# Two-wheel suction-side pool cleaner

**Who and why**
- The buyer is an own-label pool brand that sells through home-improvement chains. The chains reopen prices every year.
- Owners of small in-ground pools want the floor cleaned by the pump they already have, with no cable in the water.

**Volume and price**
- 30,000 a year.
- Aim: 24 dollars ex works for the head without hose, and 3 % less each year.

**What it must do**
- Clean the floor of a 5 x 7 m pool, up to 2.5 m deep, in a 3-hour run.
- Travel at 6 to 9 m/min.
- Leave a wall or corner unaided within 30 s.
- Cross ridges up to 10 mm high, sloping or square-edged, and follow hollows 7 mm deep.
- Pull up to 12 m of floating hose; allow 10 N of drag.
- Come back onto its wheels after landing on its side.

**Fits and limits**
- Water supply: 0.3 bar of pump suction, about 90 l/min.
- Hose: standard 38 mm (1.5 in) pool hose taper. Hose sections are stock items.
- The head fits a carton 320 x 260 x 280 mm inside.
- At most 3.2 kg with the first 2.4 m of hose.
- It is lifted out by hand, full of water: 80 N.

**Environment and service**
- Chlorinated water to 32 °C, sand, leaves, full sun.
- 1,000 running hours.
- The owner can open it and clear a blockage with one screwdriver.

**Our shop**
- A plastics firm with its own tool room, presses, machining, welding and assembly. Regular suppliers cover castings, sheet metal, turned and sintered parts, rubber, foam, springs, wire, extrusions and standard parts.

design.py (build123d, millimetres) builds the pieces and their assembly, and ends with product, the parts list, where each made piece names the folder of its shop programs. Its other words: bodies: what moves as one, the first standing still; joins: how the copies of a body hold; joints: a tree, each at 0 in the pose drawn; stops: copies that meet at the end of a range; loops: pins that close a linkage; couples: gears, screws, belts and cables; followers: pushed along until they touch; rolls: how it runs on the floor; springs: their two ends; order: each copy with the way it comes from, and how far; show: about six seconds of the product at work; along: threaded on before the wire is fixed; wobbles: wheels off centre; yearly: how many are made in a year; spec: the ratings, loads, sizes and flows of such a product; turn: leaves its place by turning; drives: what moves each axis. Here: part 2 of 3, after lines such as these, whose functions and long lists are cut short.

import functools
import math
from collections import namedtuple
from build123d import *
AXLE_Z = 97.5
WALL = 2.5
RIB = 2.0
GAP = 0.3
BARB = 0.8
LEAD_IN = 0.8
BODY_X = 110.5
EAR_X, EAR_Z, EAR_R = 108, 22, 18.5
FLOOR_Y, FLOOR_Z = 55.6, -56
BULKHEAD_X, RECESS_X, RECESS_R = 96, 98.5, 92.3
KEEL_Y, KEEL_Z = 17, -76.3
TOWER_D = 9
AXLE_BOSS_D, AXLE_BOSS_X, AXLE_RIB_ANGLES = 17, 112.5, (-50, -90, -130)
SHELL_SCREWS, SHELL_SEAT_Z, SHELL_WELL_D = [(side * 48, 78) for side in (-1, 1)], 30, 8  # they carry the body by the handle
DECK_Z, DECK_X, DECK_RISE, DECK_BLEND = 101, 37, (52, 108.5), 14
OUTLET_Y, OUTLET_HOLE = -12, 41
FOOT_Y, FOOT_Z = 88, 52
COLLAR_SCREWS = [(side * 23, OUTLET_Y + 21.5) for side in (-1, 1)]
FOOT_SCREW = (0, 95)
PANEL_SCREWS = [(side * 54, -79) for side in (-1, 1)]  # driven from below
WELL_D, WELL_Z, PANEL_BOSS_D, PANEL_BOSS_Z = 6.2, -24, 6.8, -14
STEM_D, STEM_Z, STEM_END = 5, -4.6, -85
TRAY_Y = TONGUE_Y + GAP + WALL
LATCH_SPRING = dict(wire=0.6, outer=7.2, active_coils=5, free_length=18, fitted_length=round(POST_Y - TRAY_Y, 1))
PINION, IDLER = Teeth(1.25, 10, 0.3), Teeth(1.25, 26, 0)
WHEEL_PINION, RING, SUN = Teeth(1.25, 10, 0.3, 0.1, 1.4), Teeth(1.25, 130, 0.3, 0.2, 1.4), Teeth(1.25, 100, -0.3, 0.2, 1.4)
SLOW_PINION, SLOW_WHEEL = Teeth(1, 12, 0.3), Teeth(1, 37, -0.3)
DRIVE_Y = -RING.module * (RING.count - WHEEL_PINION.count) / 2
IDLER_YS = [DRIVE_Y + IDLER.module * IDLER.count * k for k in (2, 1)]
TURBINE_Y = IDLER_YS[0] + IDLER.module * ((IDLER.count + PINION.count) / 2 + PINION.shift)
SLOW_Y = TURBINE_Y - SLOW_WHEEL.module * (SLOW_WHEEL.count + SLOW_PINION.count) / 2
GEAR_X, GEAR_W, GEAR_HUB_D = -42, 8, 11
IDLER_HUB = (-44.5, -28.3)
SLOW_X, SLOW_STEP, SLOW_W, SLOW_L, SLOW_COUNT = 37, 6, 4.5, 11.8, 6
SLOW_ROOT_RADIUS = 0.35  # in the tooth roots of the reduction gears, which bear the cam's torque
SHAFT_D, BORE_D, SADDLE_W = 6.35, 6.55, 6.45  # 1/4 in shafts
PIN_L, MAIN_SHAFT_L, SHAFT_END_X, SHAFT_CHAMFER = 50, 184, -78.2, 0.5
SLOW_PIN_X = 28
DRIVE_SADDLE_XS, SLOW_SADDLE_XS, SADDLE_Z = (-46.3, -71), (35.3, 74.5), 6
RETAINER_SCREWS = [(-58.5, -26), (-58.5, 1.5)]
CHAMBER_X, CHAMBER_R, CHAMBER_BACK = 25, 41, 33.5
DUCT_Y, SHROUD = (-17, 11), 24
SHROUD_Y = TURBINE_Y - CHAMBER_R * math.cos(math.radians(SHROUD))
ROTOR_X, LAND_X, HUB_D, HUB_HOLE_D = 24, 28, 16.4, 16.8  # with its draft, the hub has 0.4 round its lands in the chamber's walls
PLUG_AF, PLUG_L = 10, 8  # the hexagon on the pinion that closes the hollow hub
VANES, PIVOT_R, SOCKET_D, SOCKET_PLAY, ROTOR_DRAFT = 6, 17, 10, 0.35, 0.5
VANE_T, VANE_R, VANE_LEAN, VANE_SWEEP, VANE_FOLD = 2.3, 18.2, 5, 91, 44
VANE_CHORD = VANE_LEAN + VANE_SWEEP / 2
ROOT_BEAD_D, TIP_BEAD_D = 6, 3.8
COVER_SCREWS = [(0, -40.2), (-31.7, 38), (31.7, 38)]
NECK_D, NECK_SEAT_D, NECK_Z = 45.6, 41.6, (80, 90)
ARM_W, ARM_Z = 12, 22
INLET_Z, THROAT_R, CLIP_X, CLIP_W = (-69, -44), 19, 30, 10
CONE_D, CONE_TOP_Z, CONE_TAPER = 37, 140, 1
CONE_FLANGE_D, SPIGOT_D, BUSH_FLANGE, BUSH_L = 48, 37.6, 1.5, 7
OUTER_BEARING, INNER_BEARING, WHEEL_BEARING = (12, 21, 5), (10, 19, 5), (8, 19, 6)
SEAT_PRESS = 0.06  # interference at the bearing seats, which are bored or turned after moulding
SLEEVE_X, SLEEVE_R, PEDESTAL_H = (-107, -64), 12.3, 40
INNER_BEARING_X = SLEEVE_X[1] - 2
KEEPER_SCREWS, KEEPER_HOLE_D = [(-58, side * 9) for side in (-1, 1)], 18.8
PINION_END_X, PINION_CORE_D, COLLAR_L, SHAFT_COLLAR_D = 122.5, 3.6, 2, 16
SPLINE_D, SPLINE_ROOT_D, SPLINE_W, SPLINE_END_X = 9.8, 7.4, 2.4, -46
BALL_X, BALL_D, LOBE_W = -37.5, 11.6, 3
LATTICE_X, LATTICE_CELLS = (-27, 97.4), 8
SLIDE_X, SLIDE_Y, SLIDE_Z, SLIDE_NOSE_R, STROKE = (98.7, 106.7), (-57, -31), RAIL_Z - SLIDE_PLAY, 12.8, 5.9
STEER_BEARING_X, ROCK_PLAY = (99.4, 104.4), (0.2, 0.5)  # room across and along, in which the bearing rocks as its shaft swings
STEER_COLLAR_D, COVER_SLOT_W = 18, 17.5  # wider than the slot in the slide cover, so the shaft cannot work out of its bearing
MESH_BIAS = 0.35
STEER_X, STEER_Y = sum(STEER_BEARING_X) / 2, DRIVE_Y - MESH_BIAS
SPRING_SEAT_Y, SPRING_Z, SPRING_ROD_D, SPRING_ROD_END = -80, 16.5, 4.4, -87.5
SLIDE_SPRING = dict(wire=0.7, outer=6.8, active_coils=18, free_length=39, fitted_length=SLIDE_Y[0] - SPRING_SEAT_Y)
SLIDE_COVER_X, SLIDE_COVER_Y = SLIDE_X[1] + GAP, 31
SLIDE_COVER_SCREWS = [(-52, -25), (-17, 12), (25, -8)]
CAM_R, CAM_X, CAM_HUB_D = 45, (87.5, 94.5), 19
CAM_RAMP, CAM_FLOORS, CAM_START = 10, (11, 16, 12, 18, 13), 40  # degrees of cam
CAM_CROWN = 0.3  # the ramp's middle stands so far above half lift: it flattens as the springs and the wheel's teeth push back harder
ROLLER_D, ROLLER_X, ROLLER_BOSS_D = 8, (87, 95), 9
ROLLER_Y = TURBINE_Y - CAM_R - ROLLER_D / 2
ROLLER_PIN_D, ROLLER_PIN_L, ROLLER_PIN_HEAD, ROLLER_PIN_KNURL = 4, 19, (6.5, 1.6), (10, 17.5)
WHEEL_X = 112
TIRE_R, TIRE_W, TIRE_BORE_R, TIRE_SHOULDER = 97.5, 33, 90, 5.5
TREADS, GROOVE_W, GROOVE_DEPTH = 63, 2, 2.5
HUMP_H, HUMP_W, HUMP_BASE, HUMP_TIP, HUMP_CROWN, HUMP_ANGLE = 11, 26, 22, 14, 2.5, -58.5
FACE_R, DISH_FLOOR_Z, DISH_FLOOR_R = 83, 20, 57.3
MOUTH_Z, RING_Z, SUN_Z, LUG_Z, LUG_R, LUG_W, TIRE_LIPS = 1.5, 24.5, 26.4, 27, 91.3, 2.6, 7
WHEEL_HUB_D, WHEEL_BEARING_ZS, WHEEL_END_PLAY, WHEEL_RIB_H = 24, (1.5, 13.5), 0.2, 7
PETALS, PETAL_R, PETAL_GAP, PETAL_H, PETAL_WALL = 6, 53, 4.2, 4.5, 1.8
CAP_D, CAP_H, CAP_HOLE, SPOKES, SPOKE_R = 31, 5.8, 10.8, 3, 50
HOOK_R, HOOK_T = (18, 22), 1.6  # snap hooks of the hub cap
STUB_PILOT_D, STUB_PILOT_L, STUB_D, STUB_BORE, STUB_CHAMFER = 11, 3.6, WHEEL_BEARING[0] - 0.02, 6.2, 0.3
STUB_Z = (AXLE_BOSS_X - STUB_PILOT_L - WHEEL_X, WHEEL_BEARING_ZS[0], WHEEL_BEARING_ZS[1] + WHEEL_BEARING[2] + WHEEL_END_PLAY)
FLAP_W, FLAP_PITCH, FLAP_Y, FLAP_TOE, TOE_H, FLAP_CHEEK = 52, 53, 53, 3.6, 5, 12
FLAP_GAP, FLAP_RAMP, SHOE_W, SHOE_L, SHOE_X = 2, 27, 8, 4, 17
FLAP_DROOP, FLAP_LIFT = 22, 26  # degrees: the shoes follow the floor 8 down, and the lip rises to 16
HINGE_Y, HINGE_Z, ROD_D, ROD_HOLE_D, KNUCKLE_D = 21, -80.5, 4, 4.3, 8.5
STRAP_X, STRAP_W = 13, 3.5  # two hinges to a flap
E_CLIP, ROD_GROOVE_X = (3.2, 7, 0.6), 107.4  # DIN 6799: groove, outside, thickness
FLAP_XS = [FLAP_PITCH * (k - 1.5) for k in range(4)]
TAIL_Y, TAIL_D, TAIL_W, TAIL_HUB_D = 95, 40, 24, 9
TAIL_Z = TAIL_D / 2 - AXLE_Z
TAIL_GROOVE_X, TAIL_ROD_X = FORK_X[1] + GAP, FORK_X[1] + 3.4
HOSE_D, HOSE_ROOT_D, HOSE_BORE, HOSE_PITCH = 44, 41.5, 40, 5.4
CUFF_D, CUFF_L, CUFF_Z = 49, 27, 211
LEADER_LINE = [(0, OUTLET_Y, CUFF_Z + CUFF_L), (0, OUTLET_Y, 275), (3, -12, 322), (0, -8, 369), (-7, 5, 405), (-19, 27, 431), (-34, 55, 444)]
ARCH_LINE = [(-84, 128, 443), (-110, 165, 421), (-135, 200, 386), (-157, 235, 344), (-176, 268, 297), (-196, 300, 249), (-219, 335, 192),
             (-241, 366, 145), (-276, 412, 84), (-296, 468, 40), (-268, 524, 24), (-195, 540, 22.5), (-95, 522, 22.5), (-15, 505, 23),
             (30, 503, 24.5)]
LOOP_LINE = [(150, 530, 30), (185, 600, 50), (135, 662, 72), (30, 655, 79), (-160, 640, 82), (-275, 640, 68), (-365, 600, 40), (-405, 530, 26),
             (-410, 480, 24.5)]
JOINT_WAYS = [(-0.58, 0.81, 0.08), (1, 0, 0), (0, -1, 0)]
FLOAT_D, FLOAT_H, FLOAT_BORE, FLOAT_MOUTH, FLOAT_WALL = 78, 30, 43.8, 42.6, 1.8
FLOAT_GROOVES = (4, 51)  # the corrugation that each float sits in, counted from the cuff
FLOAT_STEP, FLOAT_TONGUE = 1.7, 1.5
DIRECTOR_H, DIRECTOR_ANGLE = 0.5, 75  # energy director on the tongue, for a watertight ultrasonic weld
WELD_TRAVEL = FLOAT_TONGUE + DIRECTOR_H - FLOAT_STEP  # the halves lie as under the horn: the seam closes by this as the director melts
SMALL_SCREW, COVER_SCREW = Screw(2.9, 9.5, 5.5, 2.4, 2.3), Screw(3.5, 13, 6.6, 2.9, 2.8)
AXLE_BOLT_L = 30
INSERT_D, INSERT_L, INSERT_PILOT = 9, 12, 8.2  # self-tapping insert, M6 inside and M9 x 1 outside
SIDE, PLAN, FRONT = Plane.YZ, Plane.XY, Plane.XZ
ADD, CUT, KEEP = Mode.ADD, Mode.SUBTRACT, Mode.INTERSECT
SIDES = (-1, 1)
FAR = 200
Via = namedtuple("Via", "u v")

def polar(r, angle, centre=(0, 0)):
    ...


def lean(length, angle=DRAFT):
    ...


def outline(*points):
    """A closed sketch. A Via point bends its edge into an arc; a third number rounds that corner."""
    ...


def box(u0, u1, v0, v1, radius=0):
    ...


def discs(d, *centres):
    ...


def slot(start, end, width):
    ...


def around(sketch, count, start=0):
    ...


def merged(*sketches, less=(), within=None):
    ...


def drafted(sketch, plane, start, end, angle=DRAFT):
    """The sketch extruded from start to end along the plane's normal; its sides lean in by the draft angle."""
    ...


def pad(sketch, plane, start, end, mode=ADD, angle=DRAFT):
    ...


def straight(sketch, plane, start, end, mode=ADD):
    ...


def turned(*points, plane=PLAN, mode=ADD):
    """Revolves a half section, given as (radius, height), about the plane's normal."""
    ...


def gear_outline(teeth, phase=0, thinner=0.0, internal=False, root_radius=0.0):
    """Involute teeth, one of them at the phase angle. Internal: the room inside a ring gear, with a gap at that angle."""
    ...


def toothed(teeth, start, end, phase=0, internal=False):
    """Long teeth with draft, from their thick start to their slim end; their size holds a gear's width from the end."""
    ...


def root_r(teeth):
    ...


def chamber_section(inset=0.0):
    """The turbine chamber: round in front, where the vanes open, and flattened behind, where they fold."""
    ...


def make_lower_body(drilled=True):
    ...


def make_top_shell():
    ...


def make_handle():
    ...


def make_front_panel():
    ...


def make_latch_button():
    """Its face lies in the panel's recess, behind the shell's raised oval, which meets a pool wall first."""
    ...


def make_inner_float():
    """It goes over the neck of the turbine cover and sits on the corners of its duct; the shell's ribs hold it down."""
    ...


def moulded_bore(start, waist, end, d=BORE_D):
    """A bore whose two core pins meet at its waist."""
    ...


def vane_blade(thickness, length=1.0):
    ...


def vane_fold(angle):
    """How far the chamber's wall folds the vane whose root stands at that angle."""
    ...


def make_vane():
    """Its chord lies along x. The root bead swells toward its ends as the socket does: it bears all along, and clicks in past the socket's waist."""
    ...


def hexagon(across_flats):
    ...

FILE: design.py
def make_turbine_hub():
    blade = vane_blade(VANE_T + 0.1, 0.35)
    mouth = merged(blade, blade.moved(Rot(Z=VANE_FOLD)), outline((0, 0), polar(9, VANE_LEAN + 10), polar(9, VANE_LEAN + VANE_FOLD + 10)),
                   discs(ROOT_BEAD_D + SOCKET_PLAY))
    arm = merged(box(HUB_D / 2 - 2, PIVOT_R - 3, -1.5, 1.5), discs(SOCKET_D, (PIVOT_R, 0)), less=[mouth.moved(Pos(PIVOT_R, 0))])
    floor = WALL - LAND_X
    with BuildPart() as part:
        star = merged(discs(HUB_D), around(arm, VANES))
        for side in SIDES:
            pad(star, PLAN, 0, side * ROTOR_X, angle=ROTOR_DRAFT)
            # a plain land closes the hole in the chamber's wall
            pad(discs(HUB_D - 2 * lean(ROTOR_X, ROTOR_DRAFT) - 0.02), PLAN, side * ROTOR_X, side * LAND_X, angle=ROTOR_DRAFT)
        add(toothed(PINION, -LAND_X, GEAR_X - 0.5, 180 / PINION.count))
        pad(discs(2 * root_r(PINION) - 0.6), PLAN, GEAR_X - 0.5, IDLER_HUB[0])
        pad(hexagon(PLUG_AF), PLAN, LAND_X, floor, CUT)
        moulded_bore(IDLER_HUB[0], GEAR_X + GEAR_W / 2, floor)
    return part.part


def make_turbine_pinion():
    """The hub's second bearing; it drives the reduction gears."""
    end = SLOW_X + SLOW_STEP - 0.2
    with BuildPart() as part:
        add(toothed(SLOW_PINION, LAND_X, end))
        pad(hexagon(PLUG_AF + SEAT_PRESS), PLAN, LAND_X, LAND_X - PLUG_L)
        chamfer(part.faces().sort_by(Axis.Z)[0].edges(), SHAFT_CHAMFER)
        moulded_bore(LAND_X - PLUG_L, LAND_X, end)
    return part.part


def neck_r(inset):
    return NECK_D / 2 - inset + 0.3 - (inset > 0) * 0.5


def neck_plan(inset):
    """The foot of the neck: round, but flat in front, above the shroud."""
    r, centre = neck_r(inset), (0, OUTLET_Y)
    flat = math.degrees(math.asin((OUTLET_Y - (SHROUD_Y - WALL + inset + lean(NECK_Z[0]))) / r))
    return outline(polar(r, 180 + flat, centre), polar(r, -flat, centre), Via(*polar(r, 0, centre)), polar(r, 45, centre), Via(*polar(r, 90, centre)),
                   polar(r, 135, centre), Via(*polar(r, 180, centre)))


def cover_duct(inset):
    """From the top of the hood to the neck."""
    top = CHAMBER_R + WALL - inset
    x = CHAMBER_X + WALL - inset - lean(top)
    with BuildPart() as part:
        loft([Pos(Z=top) * box(-x, x, SHROUD_Y - WALL + inset + lean(top), TURBINE_Y + WALL - inset),
              Pos(Z=NECK_Z[0]) * neck_plan(inset)], ruled=True)
    return part.part


@functools.cache
def cover_form(inset=0.0):
    """Hood, duct and neck of the turbine cover; inset by a wall, the water's way through them."""
    x, front, back, top = CHAMBER_X + WALL - inset, SHROUD_Y - WALL + inset, TURBINE_Y + WALL - inset, CHAMBER_R + WALL - inset
    with BuildPart() as part:
        straight(merged(chamber_section(inset - WALL), outline((front, 0), (back, 0), (back, top), (front + lean(top), top)),
                        within=box(-FAR, FAR, 0, FAR)), SIDE, -FAR, FAR)
        pad(box(-x, x, -FAR, FAR), PLAN, 0, FAR / 2, KEEP)
        add(cover_duct(inset))
        pad(neck_plan(inset) if inset else discs(2 * neck_r(inset), (0, OUTLET_Y)), PLAN, *NECK_Z)
    return part.part


def make_turbine_cover():
    pin_end = SLOW_PIN_X + PIN_L + 0.2
    with BuildPart() as part:
        add(cover_form())
        for at in COVER_SCREWS:
            inward = (at[0] * 0.8, at[1]) if at[0] else (0, TURBINE_Y - CHAMBER_R - 1)
            pad(slot(at, inward, TOWER_D + 1), PLAN, 0, WALL)
        # the arm holds the pin of the reduction gears down in its two saddles
        pad(box(CHAMBER_X, pin_end + WALL, SLOW_Y - ARM_W / 2, SLOW_Y + ARM_W / 2), PLAN, ARM_Z, ARM_Z + WALL)
        straight(outline((CHAMBER_X + 1, 0), (CHAMBER_X + WALL + 0.05, 0), (CHAMBER_X + WALL + 0.05 + lean(ARM_Z), ARM_Z), (CHAMBER_X + 1, ARM_Z)),
                 FRONT, -SLOW_Y - ARM_W / 2, -SLOW_Y + ARM_W / 2)
        with BuildPart():
            pad(box(CHAMBER_X, pin_end, SLOW_Y - RIB / 2, SLOW_Y + RIB / 2), PLAN, ARM_Z + WALL, ARM_Z + 15)
            straight(outline((0, 0), (pin_end, 0), (pin_end, ARM_Z + 4), (CHAMBER_X, ARM_Z + 14)), FRONT, -FAR, FAR, KEEP)
        pad(merged(*[box(x - WALL / 2, x + WALL / 2, SLOW_Y - SHAFT_D / 2, SLOW_Y + SHAFT_D / 2) for x in SLOW_SADDLE_XS]), PLAN, ARM_Z,
            SHAFT_D / 2 + 0.03)
        pad(box(pin_end - 0.2, pin_end + WALL - 0.1, SLOW_Y - 4, SLOW_Y + 4), PLAN, ARM_Z, -2)
        add(cover_form(WALL), mode=CUT)
        pad(discs(NECK_SEAT_D, (0, OUTLET_Y)), PLAN, NECK_Z[1], NECK_Z[1] - BUSH_L - GAP, CUT)
        straight(discs(HUB_HOLE_D, (TURBINE_Y, 0)), SIDE, -CHAMBER_X - 4, CHAMBER_X + 4, CUT)
        straight(discs(COVER_SCREW.d + 0.4, *COVER_SCREWS), PLAN, 0, WALL, CUT)
    return part.part


def make_swivel_bush():
    """A floating wear ring: the cone's flange keeps it down, and the shell keeps the cone."""
    seat, bore = NECK_SEAT_D / 2 - 0.2, SPIGOT_D / 2 + 0.2
    with BuildPart() as part:
        turned((bore, -BUSH_L), (seat - 0.5, -BUSH_L), (seat - lean(BUSH_L - 1), 1 - BUSH_L), (seat, 0), (NECK_D / 2, 0), (NECK_D / 2, BUSH_FLANGE),
               (bore + 0.4, BUSH_FLANGE), (bore + lean(BUSH_L), BUSH_FLANGE - 0.4))
    return part.part


def make_swivel_cone():
    height, spigot, top = CONE_TOP_Z - NECK_Z[1] - BUSH_FLANGE, SPIGOT_D / 2, CONE_D / 2
    foot, low = top + lean(height - WALL, CONE_TAPER), -BUSH_L - BUSH_FLANGE
    with BuildPart() as part:
        turned((top - RIB + 0.4, low), (spigot - 0.6, low), (spigot - lean(-low), low + 0.6), (spigot, 0), (CONE_FLANGE_D / 2, 0),
               (CONE_FLANGE_D / 2, WALL), (foot, WALL),
               (top, height - 0.6), (top - 0.6, height), (top - RIB + 0.4 - lean(height - low), height))
    return part.part


def make_inlet_insert():
    middle, (low, top) = sum(DUCT_Y) / 2, INLET_Z
    x, y = CHAMBER_X - lean(-FLOOR_Z) - 0.1, (DUCT_Y[1] - DUCT_Y[0]) / 2 - lean(36) - 0.1
    hook_z = FLOOR_Z + WALL + 0.1
    with BuildPart() as part:
        pad(box(-x, x, middle - y, middle + y, 1), PLAN, low, top)
        straight(box(-CLIP_X - 1, CLIP_X + 1, middle - CLIP_W / 2 - 3, middle + CLIP_W / 2 + 3), PLAN, low, low + RIB)
        for side in SIDES:
            with BuildPart():
                clip = [(-0.2, low), (RIB - 0.2, low), (RIB, hook_z), (RIB + BARB + 0.1, hook_z), (RIB + BARB + 0.1, hook_z + 0.6),
                        (RIB - 0.6, hook_z + 3), (0.1, hook_z + 3)]
                straight(outline(*[(side * (CLIP_X + u), z) for u, z in clip]), FRONT, -FAR, FAR)
                pad(box(-FAR, FAR, middle - CLIP_W / 2, middle + CLIP_W / 2), PLAN, low, 0, KEEP)
            # stops against the floor
            pad(merged(*[box(side * (x - 1), side * (x + 3), middle + v - 0.9, middle + v + 0.9) for v in (-7, 7)]), PLAN, low + RIB, FLOOR_Z)
        pad(box(-x + RIB, x - RIB, middle - y + RIB, middle + y - RIB, 1), PLAN, low, top - RIB, CUT)
        # the throat aims the water at the front vanes
        straight(merged(discs(2 * THROAT_R, (0, middle - y + RIB + 1)), within=box(-FAR, FAR, middle - y + RIB + 1, FAR)), PLAN, top - RIB, top, CUT)
    return part.part


# ---------------------------------------------------------------- gears and shafts

def web_recess(inner_r, outer_r, face, floor):
    """Cores a gear out from one face down to its web."""
    slim = lean(abs(face - floor), 2)
    turned((inner_r, face), (outer_r, face), (outer_r - slim, floor), (inner_r + slim, floor), mode=CUT)


def make_idler_gear():
    middle = GEAR_X + GEAR_W / 2
    with BuildPart() as part:
        straight(gear_outline(IDLER), PLAN, GEAR_X, GEAR_X + GEAR_W)
        for side, end in zip(SIDES, IDLER_HUB):
            pad(discs(GEAR_HUB_D), PLAN, middle + side * GEAR_W / 2, end)
            web_recess(GEAR_HUB_D / 2, root_r(IDLER) - RIB, middle + side * GEAR_W / 2, middle + side * WALL / 2)
        moulded_bore(IDLER_HUB[0], middle, IDLER_HUB[1])
    return part.part


def spline(play=0.0):
    return merged(discs(SPLINE_ROOT_D + 2 * play), around(box(0, SPLINE_D, -SPLINE_W / 2 - play, SPLINE_W / 2 + play), 6),
                  within=discs(SPLINE_D + 2 * play))


def lobes(width):
    root, tip = width / 2 + 0.1, width / 2 - 0.1
    return around(outline((0, -root), (BALL_D, -tip), (BALL_D, tip), (0, root)), 4)


def make_drive_gear():
    middle, face, socket_end = GEAR_X + GEAR_W / 2, GEAR_X + GEAR_W, BALL_X - BALL_D / 2
    hub_r, sleeve_r = BALL_D / 2 + RIB, SPLINE_D / 2 + RIB
    with BuildPart() as part:
        straight(gear_outline(IDLER), PLAN, GEAR_X, face)
        turned((0, INNER_BEARING_X), (sleeve_r - 0.6, INNER_BEARING_X), (sleeve_r - 0.3, INNER_BEARING_X + 1), (sleeve_r, SPLINE_END_X - 1),
               (hub_r - 0.1, SPLINE_END_X + 2), (hub_r, GEAR_X),
               (hub_r, face), (hub_r - 0.1, face + 2), (0, face + 2))
        for side in SIDES:
            web_recess(hub_r, root_r(IDLER) - RIB, middle + side * GEAR_W / 2, middle + side * WALL / 2)
        pad(spline(0.1), PLAN, INNER_BEARING_X, SPLINE_END_X + 0.2, CUT, 0.5)
        pad(merged(lobes(LOBE_W + 0.6), discs(BALL_D - 3), within=discs(BALL_D + 0.5)), PLAN, face + 2, socket_end, CUT, 0.5)
    return part.part


def make_reduction_gear():
    with BuildPart() as part:
        straight(gear_outline(SLOW_WHEEL, 180 / SLOW_WHEEL.count, root_radius=SLOW_ROOT_RADIUS), PLAN, 0, SLOW_W)
        straight(gear_outline(SLOW_PINION, root_radius=SLOW_ROOT_RADIUS), PLAN, SLOW_W, SLOW_L)
        web_recess(GEAR_HUB_D / 2, root_r(SLOW_WHEEL) - RIB, 0, SLOW_W - WALL)
        moulded_bore(0, SLOW_W, SLOW_L)
    return part.part


def cam_outline(inset=0.0):
    """Five notches of unlike length, evenly far apart. The roller comes round them counterclockwise: it snaps off a sheer edge and climbs a ramp."""
    high, low, shift = CAM_R - inset, CAM_R - STROKE - inset, math.degrees(inset / CAM_R)
    run = (360 - sum(CAM_FLOORS)) / len(CAM_FLOORS) - CAM_RAMP
    points, at = [], 180 + CAM_START
    for floor in CAM_FLOORS:
        foot = at + floor
        points += [polar(high, at - shift), polar(low, at - shift * high / low), Via(*polar(low, foot - floor / 2)), polar(low, foot + shift * 0.35),
                   Via(*polar((high + low) / 2 + CAM_CROWN, foot + CAM_RAMP / 2 + shift * 0.35)),
                   polar(high, foot + CAM_RAMP + shift * 0.35), Via(*polar(high, foot + CAM_RAMP + run / 2))]
        at = foot + CAM_RAMP + run
    return outline(*points)


def make_cam():
    hub_x, end_x, sleeve_x = SLOW_X + (SLOW_COUNT - 1) * SLOW_STEP + SLOW_W, BULKHEAD_X - 0.2, CAM_X[0]
    with BuildPart() as part:
        pad(cam_outline(-0.07), PLAN, *CAM_X, angle=0.5)
        pad(cam_outline(WALL), PLAN, CAM_X[1], CAM_X[0] + WALL, CUT)
        pad(discs(CAM_HUB_D), PLAN, CAM_X[0], hub_x)
        pad(discs(GEAR_HUB_D), PLAN, CAM_X[0], end_x)
        pad(around(box(GEAR_HUB_D / 2 - 1, CAM_R - STROKE - 1.5, -0.8, 0.8), len(CAM_FLOORS), CAM_START), PLAN, CAM_X[0] + WALL, CAM_X[1] - 1)
        add(toothed(SLOW_PINION, sleeve_x, hub_x, internal=True), mode=CUT)
        pad(discs(BORE_D + 2 * lean(end_x - sleeve_x)), PLAN, end_x, sleeve_x, CUT)
    return part.part


def make_right_drive_shaft():
    (outer_d, _, outer_w), (inner_d, _, inner_w) = OUTER_BEARING, INNER_BEARING
    collar, seat, end = SLEEVE_X[0], INNER_BEARING_X - inner_w, -PINION_END_X
    outer, inner, waist = (outer_d + SEAT_PRESS) / 2, (inner_d + SEAT_PRESS) / 2, (end + SPLINE_END_X) / 2
    with BuildPart() as part:
        turned((0, collar - COLLAR_L), (SHAFT_COLLAR_D / 2, collar - COLLAR_L), (SHAFT_COLLAR_D / 2, collar - 0.5), (outer + 1.2, collar),
               (outer, collar), (outer, collar + outer_w), (outer - 0.2, collar + outer_w + 1),
               (inner + 0.5, seat), (inner, seat), (inner, INNER_BEARING_X - 1), (SPLINE_D / 2, INNER_BEARING_X), (0, INNER_BEARING_X))
        pad(spline(), PLAN, INNER_BEARING_X, SPLINE_END_X)
        add(toothed(WHEEL_PINION, collar - COLLAR_L, end))
        # a slim core leaves the pinion a rim as deep as its teeth
        moulded_bore(end, waist, SPLINE_END_X, PINION_CORE_D - 2 * lean(waist - end))
    return part.part


def make_bearing_keeper():
    """It bears on the outer ring of the right shaft's outer bearing."""
    r, (lug_y, lug_z) = OUTER_BEARING[1] / 2 + WALL, KEEPER_SCREWS[1]
    with BuildPart() as part:
        pad(outline((DRIVE_Y, r), Via(DRIVE_Y - r, 0), (DRIVE_Y, -r), (lug_y + 4, -lug_z - 4, 3.5), (lug_y + 4, lug_z + 4, 3.5)), SIDE, SLEEVE_X[0],
            SLEEVE_X[0] - WALL)
        straight(merged(discs(KEEPER_HOLE_D, (DRIVE_Y, 0)), discs(SMALL_SCREW.d + 0.4, *KEEPER_SCREWS)), SIDE, -FAR, 0, CUT)
    return part.part


def make_steering_shaft():
    r, seat, (seat_x, collar_x) = BALL_D / 2, (OUTER_BEARING[0] + SEAT_PRESS) / 2, STEER_BEARING_X
    cell = (LATTICE_X[1] - LATTICE_X[0] - 2 * WALL) / LATTICE_CELLS
    nodes = [LATTICE_X[0] + WALL + cell * k for k in range(LATTICE_CELLS + 1)]
    ribs = merged(*[slot((-way * r, a), (way * r, b), 1.6) for a, b in zip(nodes, nodes[1:]) for way in SIDES])
    pockets = merged(box(-r - 0.5, r + 0.5, nodes[0], nodes[-1]), less=[ribs])
    with BuildPart() as part:
        # ball end: four lobes drive the shaft and let it swing
        turned((0, BALL_X - r * 0.96), (r * 0.28, BALL_X - r * 0.96), Via(r, BALL_X), (r * 0.8, BALL_X + r * 0.6), (r * 0.8, LATTICE_X[0] - 2),
               (r - 0.6, LATTICE_X[0]), (0, LATTICE_X[0]))
        straight(lobes(LOBE_W), PLAN, -FAR, 0, KEEP)
        bar = outline(*[polar(r, 30 * k) for k in range(12)])
        straight(bar, PLAN, *LATTICE_X)
        pad(bar, PLAN, LATTICE_X[0], LATTICE_X[0] - 0.4, angle=84)
        # lead-in, seat and collar of the bearing, which goes on over the ball end
        turned((0, LATTICE_X[1] - 0.5), (r - 0.4, LATTICE_X[1] - 0.5), (r + 0.05, LATTICE_X[1] + 0.5), (seat, seat_x), (seat, collar_x),
               (seat + 1.2, collar_x), (STEER_COLLAR_D / 2, collar_x + 0.5), (STEER_COLLAR_D / 2, collar_x + COLLAR_L), (0, collar_x + COLLAR_L))
        add(toothed(WHEEL_PINION, collar_x + COLLAR_L, PINION_END_X))
        for side in SIDES:
            pad(merged(*[f for f in pockets.faces() if f.area > 6]), FRONT, side * (r + 0.5), side * WALL / 2, CUT, 1)
        pad(discs(PINION_CORE_D), PLAN, PINION_END_X, LATTICE_X[1], CUT, 0.5)
    return part.part


def rod(d, length):
    with BuildPart() as part:
        Cylinder(d / 2, length, align=(Align.CENTER, Align.CENTER, Align.MIN))
        chamfer(part.edges().filter_by(GeomType.CIRCLE), SHAFT_CHAMFER)
    return part.part


def make_main_shaft():
    return rod(SHAFT_D, MAIN_SHAFT_L)


def make_gear_pin():
    return rod(SHAFT_D, PIN_L)


def clipped_rod(end_x, groove_x):
    """A rod with a groove for an E-clip at each end; both sizes are from its middle."""
    with BuildPart() as part:
        add(rod(ROD_D, 2 * end_x))
        for side in SIDES:
            straight(merged(discs(ROD_D + 1), less=[discs(E_CLIP[0])]), PLAN, end_x + side * groove_x,
                     end_x + side * (groove_x + E_CLIP[2] + 0.05), CUT)
    return part.part


def make_skirt_rod():
    return clipped_rod(BODY_X, ROD_GROOVE_X)


def make_tail_rod():
    return clipped_rod(TAIL_ROD_X, TAIL_GROOVE_X)


def make_tail_roller():
    r, half, hub_r = TAIL_D / 2, TAIL_W / 2, TAIL_HUB_D / 2
    with BuildPart() as part:
        turned((0, -half), (hub_r, -half), (hub_r, 1 - half), (r - 1, 1 - half, 1), Via(r, 0), (r - 1, half - 1, 1), (hub_r, half - 1), (hub_r, half),
               (0, half))
        for side in SIDES:
            web_recess(hub_r - 0.3, r - 1 - RIB, side * half, side * WALL / 2)
        moulded_bore(-half, 0, half, ROD_D + 0.2)
    return part.part


def make_shaft_retainer():
    ys, end = (*IDLER_YS, TURBINE_Y), SHAFT_END_X - 0.2
    with BuildPart() as part:
        pad(box(end - WALL, DRIVE_SADDLE_XS[0] + 2, ys[1] - 8, ys[2] + 8, 1), PLAN, SADDLE_Z, SADDLE_Z + WALL)
        pad(merged(*[box(x - WALL / 2, x + WALL / 2, y - SHAFT_D / 2, y + SHAFT_D / 2) for x in DRIVE_SADDLE_XS for y in ys]), PLAN, SADDLE_Z,
            SHAFT_D / 2 + 0.03)
        pad(box(end - WALL, end, ys[1] - 6, ys[2] + 6), PLAN, SADDLE_Z, -3)
        straight(discs(COVER_SCREW.d + 0.4, *RETAINER_SCREWS), PLAN, SADDLE_Z, SADDLE_Z + WALL, CUT)
    return part.part


# ---------------------------------------------------------------- steering slide

def make_steering_slide():
    r, seat_d, lip_x = SLIDE_NOSE_R, OUTER_BEARING[1] + ROCK_PLAY[0], STEER_BEARING_X[1] + ROCK_PLAY[1]
    body = outline((STEER_Y, -r), (SLIDE_Y[0], -r), (SLIDE_Y[0], -SLIDE_Z), (SLIDE_Y[1], -SLIDE_Z, 2), (SLIDE_Y[1], SLIDE_Z, 2),
                   (SLIDE_Y[0], SLIDE_Z), (SLIDE_Y[0], r), (STEER_Y, r), Via(STEER_Y - r, 0))
    boss, rod_r = discs(ROLLER_BOSS_D, (ROLLER_Y, 0)), SPRING_ROD_D / 2
    with BuildPart() as part:
        pad(body, SIDE, *SLIDE_X, angle=0.5)
        pad(merged(box(SLIDE_Y[0] + WALL, SLIDE_Y[1] - WALL, -SLIDE_Z + WALL, SLIDE_Z - WALL, 1), box(STEER_Y + 10.5, ROLLER_Y, WALL - r, r - WALL),
                   less=[boss, discs(2 * r, (STEER_Y, 0)), box(-FAR, ROLLER_Y, -RIB / 2, RIB / 2)]), SIDE, SLIDE_X[1], SLIDE_X[0] + WALL, CUT)
        pad(boss, SIDE, SLIDE_X[0], ROLLER_X[1] + 0.2)
        for side in SIDES:  # each spring is threaded on a rod that runs right through it
            turned((0, SLIDE_Y[0] + 1), (rod_r, SLIDE_Y[0] + 1), (rod_r, SPRING_ROD_END + LEAD_IN), (rod_r - LEAD_IN, SPRING_ROD_END),
                   (0, SPRING_ROD_END), plane=Plane((sum(SLIDE_X) / 2, 0, side * SPRING_Z), x_dir=(1, 0, 0), z_dir=(0, 1, 0)))
        # the bearing's seat, with a lead-in and a lip
        turned((0, SLIDE_X[0]), (seat_d / 2 + 0.5, SLIDE_X[0]), (seat_d / 2 + 0.05, SLIDE_X[0] + 0.5), (seat_d / 2, lip_x),
               (KEEPER_HOLE_D / 2, lip_x), (KEEPER_HOLE_D / 2, SLIDE_X[1]), (0, SLIDE_X[1]), plane=SIDE.shift_origin((0, STEER_Y, 0)), mode=CUT)
        straight(discs(ROLLER_PIN_D - 0.08, (ROLLER_Y, 0)), SIDE, 0, FAR, CUT)
    return part.part


def make_cam_roller():
    r, width = ROLLER_D / 2, ROLLER_X[1] - ROLLER_X[0]
    with BuildPart() as part:
        turned((0, 0), (r - 0.5, 0), (r - 0.05, 0.5), (r, width / 2), (r - 0.05, width - 0.5), (r - 0.5, width), (0, width))
        moulded_bore(0, width / 2, width, ROLLER_PIN_D + 0.2)
    return part.part


def make_roller_pin():
    r, (head_d, head_h) = ROLLER_PIN_D / 2, ROLLER_PIN_HEAD
    with BuildPart() as part:
        turned((0, -head_h), (head_d / 2, -head_h, 0.5), (head_d / 2, 0), (r, 0), (r, ROLLER_PIN_L - 0.8), (r - 0.4, ROLLER_PIN_L), (0, ROLLER_PIN_L))
    return part.part

def make_slide_cover():
    z, nose_y, corner_y = EAR_Z, STEER_Y - SLIDE_NOSE_R - RIB, SPRING_SEAT_Y - WALL
    with BuildPart() as part:
        pad(outline((nose_y, -12, 4), (corner_y, -z, 3), (-62, -z, 4), (-56, -30, 4), (-46, -30, 4), (-38, -z, 4), (-24, -z, 3),
                    (-19, -2.5, 3), (6, -2.5), (17, -14, 3),
                    (SLIDE_COVER_Y, -14, 5), (SLIDE_COVER_Y, 9, 5), (-20, z, 10), (corner_y, z, 3), (nose_y, 12, 4)), SIDE,
            SLIDE_COVER_X, SLIDE_COVER_X + WALL)
        pad(discs(SHAFT_D + 4.3, (TURBINE_Y, 0)), SIDE, SLIDE_COVER_X, RECESS_X + GAP)
        pad(discs(SADDLE_W + 0.12, (TURBINE_Y, 0)), SIDE, RECESS_X, SHAFT_END_X + MAIN_SHAFT_L + 0.2, CUT)
        pad(discs(AXLE_BOSS_D + 0.2), SIDE, RECESS_X, SLIDE_COVER_X, CUT)
        straight(merged(discs(AXLE_BOSS_D + 0.2 - 2 * lean(SLIDE_COVER_X - RECESS_X)),
                        slot((STEER_Y, 0), (STEER_Y + STROKE + 0.4, 0), COVER_SLOT_W),
                        discs(SMALL_SCREW.d + 0.4, *SLIDE_COVER_SCREWS)), SIDE, 0, FAR, CUT)
    return part.part


def coil(spring):
    with BuildPart() as part:
        straight(merged(discs(spring["outer"]), less=[discs(spring["outer"] - 2 * spring["wire"])]), PLAN, 0, spring["fitted_length"])
    return part.part


def make_slide_spring():
    return coil(SLIDE_SPRING)


def make_latch_spring():
    return coil(LATCH_SPRING)


# ---------------------------------------------------------------- wheels

def petal(inset=0.0):
    half, edge = 180 / PETALS, PETAL_GAP / 2 + inset
    apex, r = edge / math.sin(math.radians(half)), PETAL_R - inset
    corner = half - math.degrees(math.asin(edge / r))
    return outline((apex, 0, CAP_D / 2 + 0.5 - PETAL_GAP - inset), (*polar(r, -corner), 9 - inset), Via(r, 0), (*polar(r, corner), 9 - inset))


def hook_slots(wall=0.0):
    """The slots for the hooks of the hub cap, wide enough for a hook to bend aside."""
    edge = PETAL_GAP / 2 + 0.1
    return around(box(HOOK_R[0] - GAP - wall, HOOK_R[1] + GAP + wall, edge - HOOK_T - BARB - 0.5 - wall, edge + wall), SPOKES)


def make_wheel():
    floor, hub_r, sun_r, mouth_r = DISH_FLOOR_Z, WHEEL_HUB_D / 2, root_r(SUN) - WALL, FACE_R + 3.2
    seat_r, (inner_z, outer_z), width = (WHEEL_BEARING[1] - SEAT_PRESS) / 2, WHEEL_BEARING_ZS, WHEEL_BEARING[2]
    rib_z = floor - WALL - WHEEL_RIB_H
    groove_r = (root_r(SUN) + 3.6, root_r(RING))
    with BuildPart() as middle:
        # dished face, hub with its two bearing seats, ribs, petals
        turned((seat_r + 0.4, inner_z), (hub_r, inner_z), (hub_r + 0.2, floor - WALL), (sun_r + 2, floor - WALL), (sun_r + 2, SUN_Z),
               (groove_r[0], SUN_Z), (groove_r[1] - 0.1, TIRE_W - 3), (groove_r[1], RING_Z), (FACE_R + 2, RING_Z), (FACE_R + 2, LUG_Z),
               (FACE_R, LUG_Z), (FACE_R - 0.1, TIRE_W, 1.5),
               (DISH_FLOOR_R + 1.6, TIRE_W - 4.6, 6.5), (DISH_FLOOR_R, floor, 1.5), (seat_r + 0.4, floor), (seat_r, floor - 0.4),
               (seat_r, outer_z), (seat_r - 1.3, outer_z),
               (seat_r - 1.2, inner_z + width), (seat_r, inner_z + width), (seat_r, inner_z + 0.4))
        pad(merged(around(box(hub_r - 1, sun_r + 1, -RIB / 2, RIB / 2), PETALS), hook_slots(RIB)), PLAN, floor - WALL, rib_z)
        pad(around(merged(petal(), less=[petal(PETAL_WALL)]), PETALS, 180 / PETALS), PLAN, floor, floor + PETAL_H, angle=3)
        pad(hook_slots(), PLAN, rib_z, floor, CUT)
    with BuildPart() as sun:
        add(toothed(SUN, SUN_Z, MOUTH_Z))
        turned((0, 0), (sun_r, 0), (sun_r - 0.2, floor - WALL + 0.5), (sun_r + 1.6, floor), (sun_r + 1.6, SUN_Z), (0, SUN_Z), mode=CUT)
    with BuildPart() as rim:
        turned((0, MOUTH_Z), (mouth_r, MOUTH_Z), (FACE_R + 2, RING_Z), (0, RING_Z))
        pad(around(box(FACE_R + 1.5, LUG_R, -LUG_W / 2, LUG_W / 2), TREADS, HUMP_ANGLE), PLAN, MOUTH_Z, RING_Z, angle=0.5)
        add(toothed(RING, RING_Z, MOUTH_Z, internal=True), mode=CUT)
    with BuildPart() as part:
        add([middle.part, sun.part, rim.part])
    return part.part


def make_tire():
    r, foot, corner = TIRE_R, TIRE_R - GROOVE_DEPTH, TIRE_SHOULDER
    groove = outline((foot, -1), (r + 1, -1), (r + 1, TIRE_W + 1), (r - corner - 2.5, TIRE_W + 1), (foot, TIRE_W - corner + 1.5))
    tip = r + HUMP_H + 0.6
    hump = outline((r - 3, -HUMP_BASE / 2), (tip, -HUMP_TIP / 2, 3), (tip, HUMP_TIP / 2, 3), (r - 3, HUMP_BASE / 2))
    with BuildPart() as part:
        turned((TIRE_BORE_R, 0), (r, 0, 1), (r, TIRE_W, corner), (FACE_R + 0.2, TIRE_W), (FACE_R + 0.2, LUG_Z + 0.1),
               (TIRE_BORE_R - 0.2, LUG_Z + 0.1))
        with PolarLocations(0, TREADS, 180 / TREADS):
            add(drafted(groove, FRONT, -GROOVE_W / 2, GROOVE_W / 2, 0), mode=CUT)
        with BuildPart():  # the hump is crowned across its width
            pad(hump, PLAN, 1, 1 + HUMP_W, angle=2)
            shoulder = r + HUMP_H - HUMP_CROWN
            straight(outline((foot - 1, 0), (shoulder, 0), Via(r + HUMP_H, HUMP_W / 2), (shoulder, HUMP_W), (r, HUMP_W + 2), (foot - 1, HUMP_W + 2)),
                     FRONT, -FAR, FAR, KEEP)
        pad(outline((r - 1.5, -HUMP_BASE / 2 + 5), (r + HUMP_H - 4.5, -HUMP_TIP / 2 + 3.5, 1.5), (r + HUMP_H - 4.5, HUMP_TIP / 2 - 3.5, 1.5),
                    (r - 1.5, HUMP_BASE / 2 - 5)), PLAN, 0, HUMP_W - 4, CUT, 1)
        # grooves for the lugs of the wheel; a few end in a lip that snaps behind its lug
        pad(around(box(TIRE_BORE_R - 1, LUG_R - 0.04, -LUG_W / 2 - 0.06, LUG_W / 2 + 0.06), TREADS), PLAN, 0, RING_Z + 0.1, CUT, 0.5)
        straight(around(box(TIRE_BORE_R + 0.1, LUG_R + 0.3, -LUG_W, LUG_W), TIRE_LIPS), PLAN, 0, MOUTH_Z - 0.1)
    return part.part


def make_stub_axle():
    (foot, shoulder, end), pilot, journal, c = STUB_Z, STUB_PILOT_D / 2, STUB_D / 2, STUB_CHAMFER
    with BuildPart() as part:
        turned((STUB_BORE / 2, foot), (pilot - c, foot), (pilot, foot + c), (pilot, shoulder), (journal, shoulder), (journal, end - c),
               (journal - c, end), (STUB_BORE / 2, end))
    return part.part


def make_hub_cap():
    r, edge, catch_z = CAP_D / 2, PETAL_GAP / 2 - 0.2, -WALL - WHEEL_RIB_H - 0.15
    root, back, tip_z = edge + lean(-catch_z), edge - HOOK_T, catch_z - 2.8
    with BuildPart() as hook:
        straight(outline((back, 0), (edge, 0), (root, catch_z), (root + BARB, catch_z), (root + BARB, catch_z - 0.6), (root - 0.4, tip_z),
                         (back + lean(-tip_z), tip_z)), SIDE, 0, FAR)
        pad(box(*HOOK_R, -FAR, FAR), PLAN, 0, tip_z, KEEP)
    with BuildPart() as part:
        turned((r - RIB, 0), (r, 0), (r - 1.2, CAP_H, 2), (CAP_HOLE / 2, CAP_H + 0.4), (CAP_HOLE / 2, CAP_H - RIB + 0.4),
               (r - RIB - 0.8, CAP_H - RIB, 0.8))
        pad(around(slot((r - 0.2, 0), (SPOKE_R, 0), PETAL_GAP - 0.4), SPOKES), PLAN, 0, PETAL_H / 2, angle=3)
        with PolarLocations(0, SPOKES):
            add(hook.part)
    return part.part


# ---------------------------------------------------------------- skirts

# A flap is drawn about its hinge, and u points away from the inlet. One ramp runs from the toe past the lip to the shoes
FLAP_OUT, SHOE_Z = FLAP_Y - HINGE_Y, -AXLE_Z - HINGE_Z
TOE_U, TOE_Z, LIP_Z = FLAP_OUT + FLAP_TOE, SHOE_Z + TOE_H, SHOE_Z + FLAP_GAP
LIP_U, SHOE_U = (TOE_U - lean(TOE_Z - z, 90 - FLAP_RAMP) for z in (LIP_Z, SHOE_Z))
FLAP_TOP = (FLOOR_Z - HINGE_Z) / math.cos(math.radians(FLAP_LIFT)) - lean(FLAP_OUT, FLAP_LIFT)  # lifted, the wall meets the body's floor
ARM_ROOT, ARM_FOOT = (4.5, -3), (LIP_U - 1.5, LIP_Z + WALL)  # the top of the arm


def flap_section():
    """Arm, lip, toe and wall. In the rear row the arm's slope leads, and lifts the flap over what it meets; in the front row the ramp does."""
    return outline((1, 0.15 - KNUCKLE_D / 2), (ARM_FOOT[0], LIP_Z), (LIP_U, LIP_Z), (TOE_U, TOE_Z), Via(TOE_U - 0.35, TOE_Z + 0.85),
                   (TOE_U - 1.2, TOE_Z + 1.2), (FLAP_OUT + 0.3, TOE_Z + 1.4), (FLAP_OUT, FLAP_TOP), (FLAP_OUT - 1.7, FLAP_TOP),
                   (FLAP_OUT - RIB - 0.2, ARM_FOOT[1] + 0.5), ARM_FOOT, ARM_ROOT, (KNUCKLE_D / 2 - 0.15, 0.5))


def flap_tail():
    # it meets the keel when the flap has drooped
    keel = KEEL_Z - HINGE_Z
    return outline((0, 0), (-1.2, keel - 0.3), (-2, keel), (-3.7, keel), (-KNUCKLE_D / 2 + 0.1, 0)).moved(Rot(Z=FLAP_DROOP))


def hinge_slots():
    return merged(*[box(side * STRAP_X - STRAP_W / 2 - 0.5, side * STRAP_X + STRAP_W / 2 + 0.5, -10, 6.2) for side in SIDES])


def shoe_pockets():
    return merged(*[box(side * SHOE_X - SHOE_W / 2 + RIB, side * SHOE_X + SHOE_W / 2 - RIB, SHOE_U - SHOE_L - 0.5, SHOE_U + 0.5) for side in SIDES])


def make_skirt_flap():
    with BuildPart() as part:
        straight(merged(flap_section(), discs(KNUCKLE_D), flap_tail()), SIDE, -FLAP_W / 2, FLAP_W / 2)
        with BuildPart():  # a cheek at each end ties the wall to the arm
            straight(outline((FLAP_OUT - 1, FLAP_TOP - 1), (FLAP_OUT - FLAP_CHEEK, LIP_Z + 5), (FLAP_OUT - 1, LIP_Z + 1.5)), SIDE,
                     -FLAP_W / 2, FLAP_W / 2)
            pad(box(1.6 - FLAP_W / 2, FLAP_W / 2 - 1.6, -FAR, FAR), PLAN, FLAP_TOP, SHOE_Z, CUT)
        with BuildPart():  # two broad shoes, ramped at both ends
            heel = SHOE_U - SHOE_L
            straight(outline((LIP_U, LIP_Z), (SHOE_U, SHOE_Z), (heel, SHOE_Z, 3), (heel - 12, SHOE_Z + 10.5), (ARM_FOOT[0], LIP_Z + 1)), SIDE,
                     -FAR, FAR)
            pad(merged(*[box(side * SHOE_X - SHOE_W / 2, side * SHOE_X + SHOE_W / 2, 0, FAR) for side in SIDES]), PLAN, 0, SHOE_Z - 1, KEEP)
        pad(shoe_pockets(), PLAN, 0, SHOE_Z + 3, CUT)
        straight(discs(ROD_HOLE_D), SIDE, -FAR, FAR, CUT)
        pad(hinge_slots(), PLAN, 10, -10, CUT)
    return part.part


# ---------------------------------------------------------------- hose and floats

CUFF = [(0, CUFF_D / 2 - 2.2), (CUFF_L * 0.4, CUFF_D / 2 - 0.6), (CUFF_L - 1.5, CUFF_D / 2), (CUFF_L, CUFF_D / 2 - 1.5)]
CORRUGATION = [(0.14, HOSE_ROOT_D + 0.3), (0.36, HOSE_D - 0.3), (0.5, HOSE_D), (0.64, HOSE_D - 0.3), (0.86, HOSE_ROOT_D + 0.3), (1, HOSE_ROOT_D)]
NECK_L = 22


def hose_line(start, start_way, through, end_way):
    return Edge.make_spline([Vector(start), *map(Vector, through)], [Vector(start_way).normalized(), Vector(end_way).normalized()], scale=False)


def hose(line):
    """A corrugated hose along the line, with a cuff before its start and a tapered spigot after its end."""
    grip = lambda depth: CONE_D / 2 + lean(CUFF_L - depth, CONE_TAPER)
    count = round(line.length / HOSE_PITCH)
    length, pitch = line.length, line.length / count
    outside = [(s - CUFF_L, r) for s, r in CUFF]
    outside += [((k + share) * pitch, d / 2) for k in range(count) for share, d in CORRUGATION]
    outside += [(length + s, r) for s, r in ((2, CUFF_D / 2 - 0.5), (7, CUFF_D / 2 - 0.5), (9, HOSE_D / 2 - 0.8), (NECK_L - 0.8, HOSE_D / 2 - 1.2),
                                             (NECK_L - 0.4, grip(0)),
                                             (NECK_L + CUFF_L - 1, grip(CUFF_L - 1)))]
    inside = [(-CUFF_L + 0.6, grip(0.6) - 0.04), (0.3, grip(CUFF_L + 0.3) - 0.04),
              *[(length * k / (count // 2), HOSE_BORE / 2) for k in range(1, count // 2 + 1)],
              (length + NECK_L - 5, HOSE_BORE / 2 - 0.5), (length + NECK_L - 2, CONE_D / 2 - 1), (length + NECK_L + CUFF_L - 1.6, CONE_D / 2 - 1.5)]
    rings, seam = {}, Vector(0.3, 0.2, 1)
    for s, r in sorted(outside + inside):
        share = min(max(s / length, 0), 1)
        way = line % share
        seam = (seam - way * seam.dot(way)).normalized()
        rings[s, r] = Wire.make_circle(r, Plane(line @ share + way * (s - share * length), seam, way))
    return Solid.make_loft([rings[key] for key in outside + inside[::-1] + outside[:1]], ruled=True)


@functools.cache
def hose_lines():
    lines = [hose_line(LEADER_LINE[0], (0, 0, 1), LEADER_LINE[1:], JOINT_WAYS[0])]
    for through, way in zip((ARCH_LINE, LOOP_LINE), JOINT_WAYS[1:]):
        lines.append(hose_line(lines[-1] @ 1 + (lines[-1] % 1) * (NECK_L + CUFF_L), lines[-1] % 1, through, way))
    return lines


def make_leader_hose():
    return hose(hose_lines()[0])


def make_hose_arch():
    return hose(hose_lines()[1])


def make_hose_loop():
    return hose(hose_lines()[2])


def float_plan(inset=0.0):
    """A ring that is open on one side."""
    r, bore, mouth = FLOAT_D / 2 - inset, FLOAT_BORE / 2 + inset, FLOAT_MOUTH / 2 + inset
    horn = [((math.sqrt(bore ** 2 - mouth ** 2), side * mouth, 6 - inset), (math.sqrt(r ** 2 - mouth ** 2), side * mouth, 5 - inset))
            for side in SIDES]
    return outline(horn[1][0], horn[1][1], Via(-r, 0), horn[0][1], horn[0][0], Via(-bore, 0))


def float_half(step_mode, step):
    """A trough with a stepped rim."""
    height = FLOAT_H / 2
    with BuildPart() as part:
        pad(float_plan(), PLAN, 0, height, angle=4)
        fillet(part.faces().sort_by(Axis.Z)[-1].edges(), 1.6)
        pad(float_plan(FLOAT_WALL), PLAN, 0, height - FLOAT_WALL, CUT, 4)
        add(step, mode=step_mode)
    return part.part


def make_float_top():
    with BuildPart() as part:
        add(float_half(CUT, drafted(float_plan(FLOAT_WALL / 2), PLAN, 0, FLOAT_STEP, 0)))
        # a ridge lies in a groove of the hose
        straight(merged(discs(FLOAT_BORE + 0.8), less=[discs(HOSE_D - 1.4)], within=box(-FAR, -4, -FAR, FAR)), PLAN, 0, 0.9)
    return part.part


def make_float_bottom():
    tongue = merged(float_plan(FLOAT_WALL / 2 + 0.02), less=[float_plan(FLOAT_WALL)])
    with BuildPart() as part:
        add(float_half(ADD, drafted(tongue, PLAN, 0, -FLOAT_TONGUE, 0)))
        pad(tongue, PLAN, -FLOAT_TONGUE, -FLOAT_TONGUE - DIRECTOR_H, angle=DIRECTOR_ANGLE / 2)
    return part.part


# ---------------------------------------------------------------- standard parts

def tapping_screw(screw):
    r, head = screw.d / 2, screw.head / 2
    with BuildPart() as part:
        turned((0, -screw.length), (r * 0.2, -screw.length), (r, screw.d * 0.8 - screw.length), (r, 0), (head, 0), (head, screw.height * 0.58),
               (head * 0.66, screw.height), (0, screw.height))
        straight(merged(box(-r, r, -0.4, 0.4), box(-0.4, 0.4, -r, r)), PLAN, screw.height, screw.height * 0.45, CUT)
    return part.part


def make_small_screw():
    return tapping_screw(SMALL_SCREW)


def make_cover_screw():
    return tapping_screw(COVER_SCREW)


def make_axle_bolt():
    with BuildPart() as part:
        turned((0, -AXLE_BOLT_L), (2.4, -AXLE_BOLT_L), (3, 0.6 - AXLE_BOLT_L), (3, 0), (5, 0), (5, 5.4), (4.5, 6), (0, 6))
        with BuildSketch(PLAN.offset(6)):
            RegularPolygon(2.5, 6, major_radius=False)
        extrude(amount=-3.3, mode=CUT)
    return part.part


def tube(bore, outside, start, end):
    with BuildPart() as part:
        straight(merged(discs(outside), less=[discs(bore)]), PLAN, start, end)
    return part.part


def make_axle_insert():
    return tube(6, INSERT_D, -INSERT_L, 0)


def make_e_clip():
    groove, outside, thickness = E_CLIP
    with BuildPart() as part:
        straight(merged(discs(outside), less=[discs(groove), box(0, outside, 0.2 - groove / 2, groove / 2 - 0.2)]), PLAN, 0, thickness)
    return part.part


def inner_ring(bearing):
    bore, outside, width = bearing
    with BuildPart() as part:
        add(tube(bore, bore + 0.32 * (outside - bore), 0, width))
        chamfer(part.edges().filter_by(GeomType.CIRCLE).group_by(SortBy.RADIUS)[0], 0.2)
    return part.part


def outer_ring(bearing):
    bore, outside, width = bearing
    near, rim = bore / 2 + 0.16 * (outside - bore) + 0.1, outside / 2 - 0.12 * (outside - bore)
    with BuildPart() as part:
        turned((near, GAP), (rim, GAP), (rim, 0), (outside / 2, 0), (outside / 2, width), (rim, width), (rim, width - GAP), (near, width - GAP))
    return part.part


# ---------------------------------------------------------------- places

BODY = Location((0, 0, AXLE_Z))


def point(x, y, z=0.0):
    """A point of the body, in the frame of the product."""
    return [x, y, z + AXLE_Z]


def across(x, y, z=0.0, angle=0.0, way=1):
    """The place of a piece whose own z runs across the cleaner."""
    return Plane(point(x, y, z), x_dir=(0, way, 0), z_dir=(way, 0, 0)).location * Rot(Z=angle)


def lengthwise(x, y, z):
    return Plane(point(x, y, z), x_dir=(1, 0, 0), z_dir=(0, 1, 0)).location


def on_wheel(side, z=0.0, angle=0.0):
    return across(side * (WHEEL_X + z), 0, 0, angle, side)


def on_hose(line, groove):
    """A float's place: its open side looks backward."""
    share = groove / round(line.length / HOSE_PITCH)
    way, back = line % share, Vector(0.33, 1, 0)
    return Plane(line @ share, back - way * back.dot(way), way).location


VANE_ANGLES = [360 * k / VANES for k in range(VANES)]
VANE_FOLDS = [vane_fold(angle) for angle in VANE_ANGLES]
VANE_ROOTS = [polar(PIVOT_R, angle, (TURBINE_Y, 0)) for angle in VANE_ANGLES]
SLOW_YS = [(SLOW_Y, TURBINE_Y)[k % 2] for k in range(SLOW_COUNT)]
FLAPS = [(side, x) for side in SIDES for x in FLAP_XS]
STEER_ANGLE = -math.degrees(math.atan(MESH_BIAS / (STEER_X - BALL_X)))
STEERED = Pos(BALL_X, DRIVE_Y) * Rot(Z=STEER_ANGLE) * Pos(-BALL_X, -DRIVE_Y)
CLIPS = [(end, y, z, x) for y, z, x in ((-HINGE_Y, HINGE_Z, ROD_GROOVE_X), (HINGE_Y, HINGE_Z, ROD_GROOVE_X), (TAIL_Y, TAIL_Z, TAIL_GROOVE_X))
         for end in SIDES]

if __name__ == "__main__":
    wheel, tire, hub_cap, vane, flap = make_wheel(), make_tire(), make_hub_cap(), make_vane(), make_skirt_flap()
    idler, reduction_gear, gear_pin, skirt_rod = make_idler_gear(), make_reduction_gear(), make_gear_pin(), make_skirt_rod()
    small_screw, cover_screw, slide_spring = make_small_screw(), make_cover_screw(), make_slide_spring()
    axle_bolt, insert, stub_axle = make_axle_bolt(), make_axle_insert(), make_stub_axle()
    wheel_inner, wheel_outer, float_top, float_bottom = inner_ring(WHEEL_BEARING), outer_ring(WHEEL_BEARING), make_float_top(), make_float_bottom()
    e_clip, shaft_inner, shaft_outer = make_e_clip(), inner_ring(OUTER_BEARING), outer_ring(OUTER_BEARING)
    floats = [on_hose(line, groove) for line, groove in zip(hose_lines(), FLOAT_GROOVES)]
    swivel = Location(point(0, OUTLET_Y, NECK_Z[1]))
    assembly = Compound(children=[
        BODY * make_lower_body(),  # Lower body-1
        BODY * make_top_shell(),  # Top shell-1
        BODY * make_handle(),  # Handle-1
        BODY * make_front_panel(),  # Front panel-1
        BODY * make_latch_button(),  # Latch button-1
        lengthwise(0, TRAY_Y, STEM_Z) * make_latch_spring(),  # Latch spring-1
        BODY * make_inner_float(),  # Inner float-1
        BODY * make_inlet_insert(),  # Inlet insert-1
        BODY * make_turbine_cover(),  # Turbine cover-1
        swivel * make_swivel_bush(),  # Swivel bush-1
        swivel * Pos(Z=BUSH_FLANGE) * make_swivel_cone(),  # Swivel cone-1
        across(0, TURBINE_Y) * make_turbine_hub(),  # Turbine hub-1
        across(0, TURBINE_Y) * make_turbine_pinion(),  # Turbine pinion-1
        *[across(0, *root, angle + fold + VANE_CHORD) * vane for root, angle, fold in zip(VANE_ROOTS, VANE_ANGLES, VANE_FOLDS)],  # Vane
        across(SHAFT_END_X, TURBINE_Y) * make_main_shaft(),  # Main shaft-1
        *[across(x, y) * gear_pin for x, y in ((SHAFT_END_X, IDLER_YS[0]), (SHAFT_END_X, IDLER_YS[1]), (SLOW_PIN_X, SLOW_Y))],  # Gear pin
        *[across(0, y, 0, k * 180 / IDLER.count) * idler for k, y in enumerate(IDLER_YS)],  # Idler gear
        across(0, DRIVE_Y) * make_drive_gear(),  # Drive gear-1
        across(0, DRIVE_Y) * make_right_drive_shaft(),  # Right drive shaft-1
        across(SLEEVE_X[0], DRIVE_Y) * shaft_inner,  # Outer shaft bearing inner ring-1
        across(SLEEVE_X[0], DRIVE_Y) * shaft_outer,  # Outer shaft bearing outer ring-1
        across(INNER_BEARING_X - INNER_BEARING[2], DRIVE_Y) * inner_ring(INNER_BEARING),  # Inner shaft bearing inner ring-1
        across(INNER_BEARING_X - INNER_BEARING[2], DRIVE_Y) * outer_ring(INNER_BEARING),  # Inner shaft bearing outer ring-1
        BODY * make_bearing_keeper(),  # Bearing keeper-1
        BODY * make_shaft_retainer(),  # Shaft retainer-1
        *[across(SLOW_X + k * SLOW_STEP, y, 0, 180 * k) * reduction_gear for k, y in enumerate(SLOW_YS)],  # Reduction gear
        across(0, TURBINE_Y) * make_cam(),  # Cam-1
        STEERED * across(0, DRIVE_Y) * make_steering_shaft(),  # Steering shaft-1
        STEERED * across(STEER_BEARING_X[0], DRIVE_Y) * shaft_inner,  # Outer shaft bearing inner ring-2
        STEERED * across(STEER_BEARING_X[0], DRIVE_Y) * shaft_outer,  # Outer shaft bearing outer ring-2
        BODY * make_steering_slide(),  # Steering slide-1
        across(ROLLER_X[0], ROLLER_Y) * make_cam_roller(),  # Cam roller-1
        across(ROLLER_X[0] - 0.2, ROLLER_Y) * make_roller_pin(),  # Roller pin-1
        *[lengthwise(sum(SLIDE_X) / 2, SPRING_SEAT_Y, side * SPRING_Z) * slide_spring for side in SIDES],  # Slide spring
        BODY * make_slide_cover(),  # Slide cover-1
        *[on_wheel(side) * wheel for side in SIDES],  # Wheel
        *[on_wheel(side, 0, HUMP_ANGLE) * tire for side in SIDES],  # Tire
        *[on_wheel(side, DISH_FLOOR_Z) * hub_cap for side in SIDES],  # Hub cap
        *[on_wheel(side, z) * wheel_inner for side in SIDES for z in WHEEL_BEARING_ZS],  # Wheel bearing inner ring
        *[on_wheel(side, z) * wheel_outer for side in SIDES for z in WHEEL_BEARING_ZS],  # Wheel bearing outer ring
        *[on_wheel(side) * stub_axle for side in SIDES],  # Stub axle
        *[on_wheel(side, STUB_Z[0]) * insert for side in SIDES],  # Axle insert
        *[on_wheel(side, STUB_Z[2]) * axle_bolt for side in SIDES],  # Axle bolt
        *[Location(point(x, side * HINGE_Y, HINGE_Z), (0, 0, 90 - 90 * side)) * flap for side, x in FLAPS],  # Skirt flap
        *[across(-BODY_X, side * HINGE_Y, HINGE_Z) * skirt_rod for side in SIDES],  # Skirt rod
        across(0, TAIL_Y, TAIL_Z) * make_tail_roller(),  # Tail roller-1
        across(-TAIL_ROD_X, TAIL_Y, TAIL_Z) * make_tail_rod(),  # Tail rod-1
        *[across(end * (x + 0.025), y, z, 90, end) * e_clip for end, y, z, x in CLIPS],  # Rod clip
        *[Location(point(*at, WALL)) * cover_screw for at in COVER_SCREWS],  # Cover screw
        *[Location(point(*at, SADDLE_Z + WALL)) * cover_screw for at in RETAINER_SCREWS],  # Cover screw
        *[Location(point(*at, SHELL_SEAT_Z + WALL)) * cover_screw for at in SHELL_SCREWS],  # Cover screw
        *[Location(point(*at, WELL_Z), (180, 0, 0)) * small_screw for at in PANEL_SCREWS],  # Small screw
        *[across(SLIDE_COVER_X + WALL, *at) * small_screw for at in SLIDE_COVER_SCREWS],  # Small screw
        *[Location(point(*at, DECK_Z - WALL), (180, 0, 0)) * small_screw for at in COLLAR_SCREWS],  # Small screw
        Location(point(*FOOT_SCREW, FOOT_Z - WALL), (180, 0, 0)) * small_screw,  # Small screw
        *[across(SLEEVE_X[0] - WALL, *at, way=-1) * small_screw for at in KEEPER_SCREWS],  # Small screw
        make_leader_hose(),  # Leader hose-1
        make_hose_arch(),  # Hose arch-1
        make_hose_loop(),  # Hose loop-1
        *[place * float_top for place in floats],  # Float top
        *[place * Rot(X=180) * Pos(Z=WELD_TRAVEL) * float_bottom for place in floats],  # Float bottom
    ])


# ---------------------------------------------------------------- product

X, Y, Z = [1, 0, 0], [0, 1, 0], [0, 0, 1]
WHITE, TEAL, HOSE_GREEN, GREY, NATURAL, BEIGE, BLACK = (f"{c} plastic"
                                                        for c in ("#f4f3f6", "#00b3b0", "#00c9ab", "#96959e", "#f1f0ea", "#ecdcc4", "#202124"))
ACETAL, FILLED_PP, STAINLESS = "acetal (POM)", "PP-GF30", "stainless steel 316"
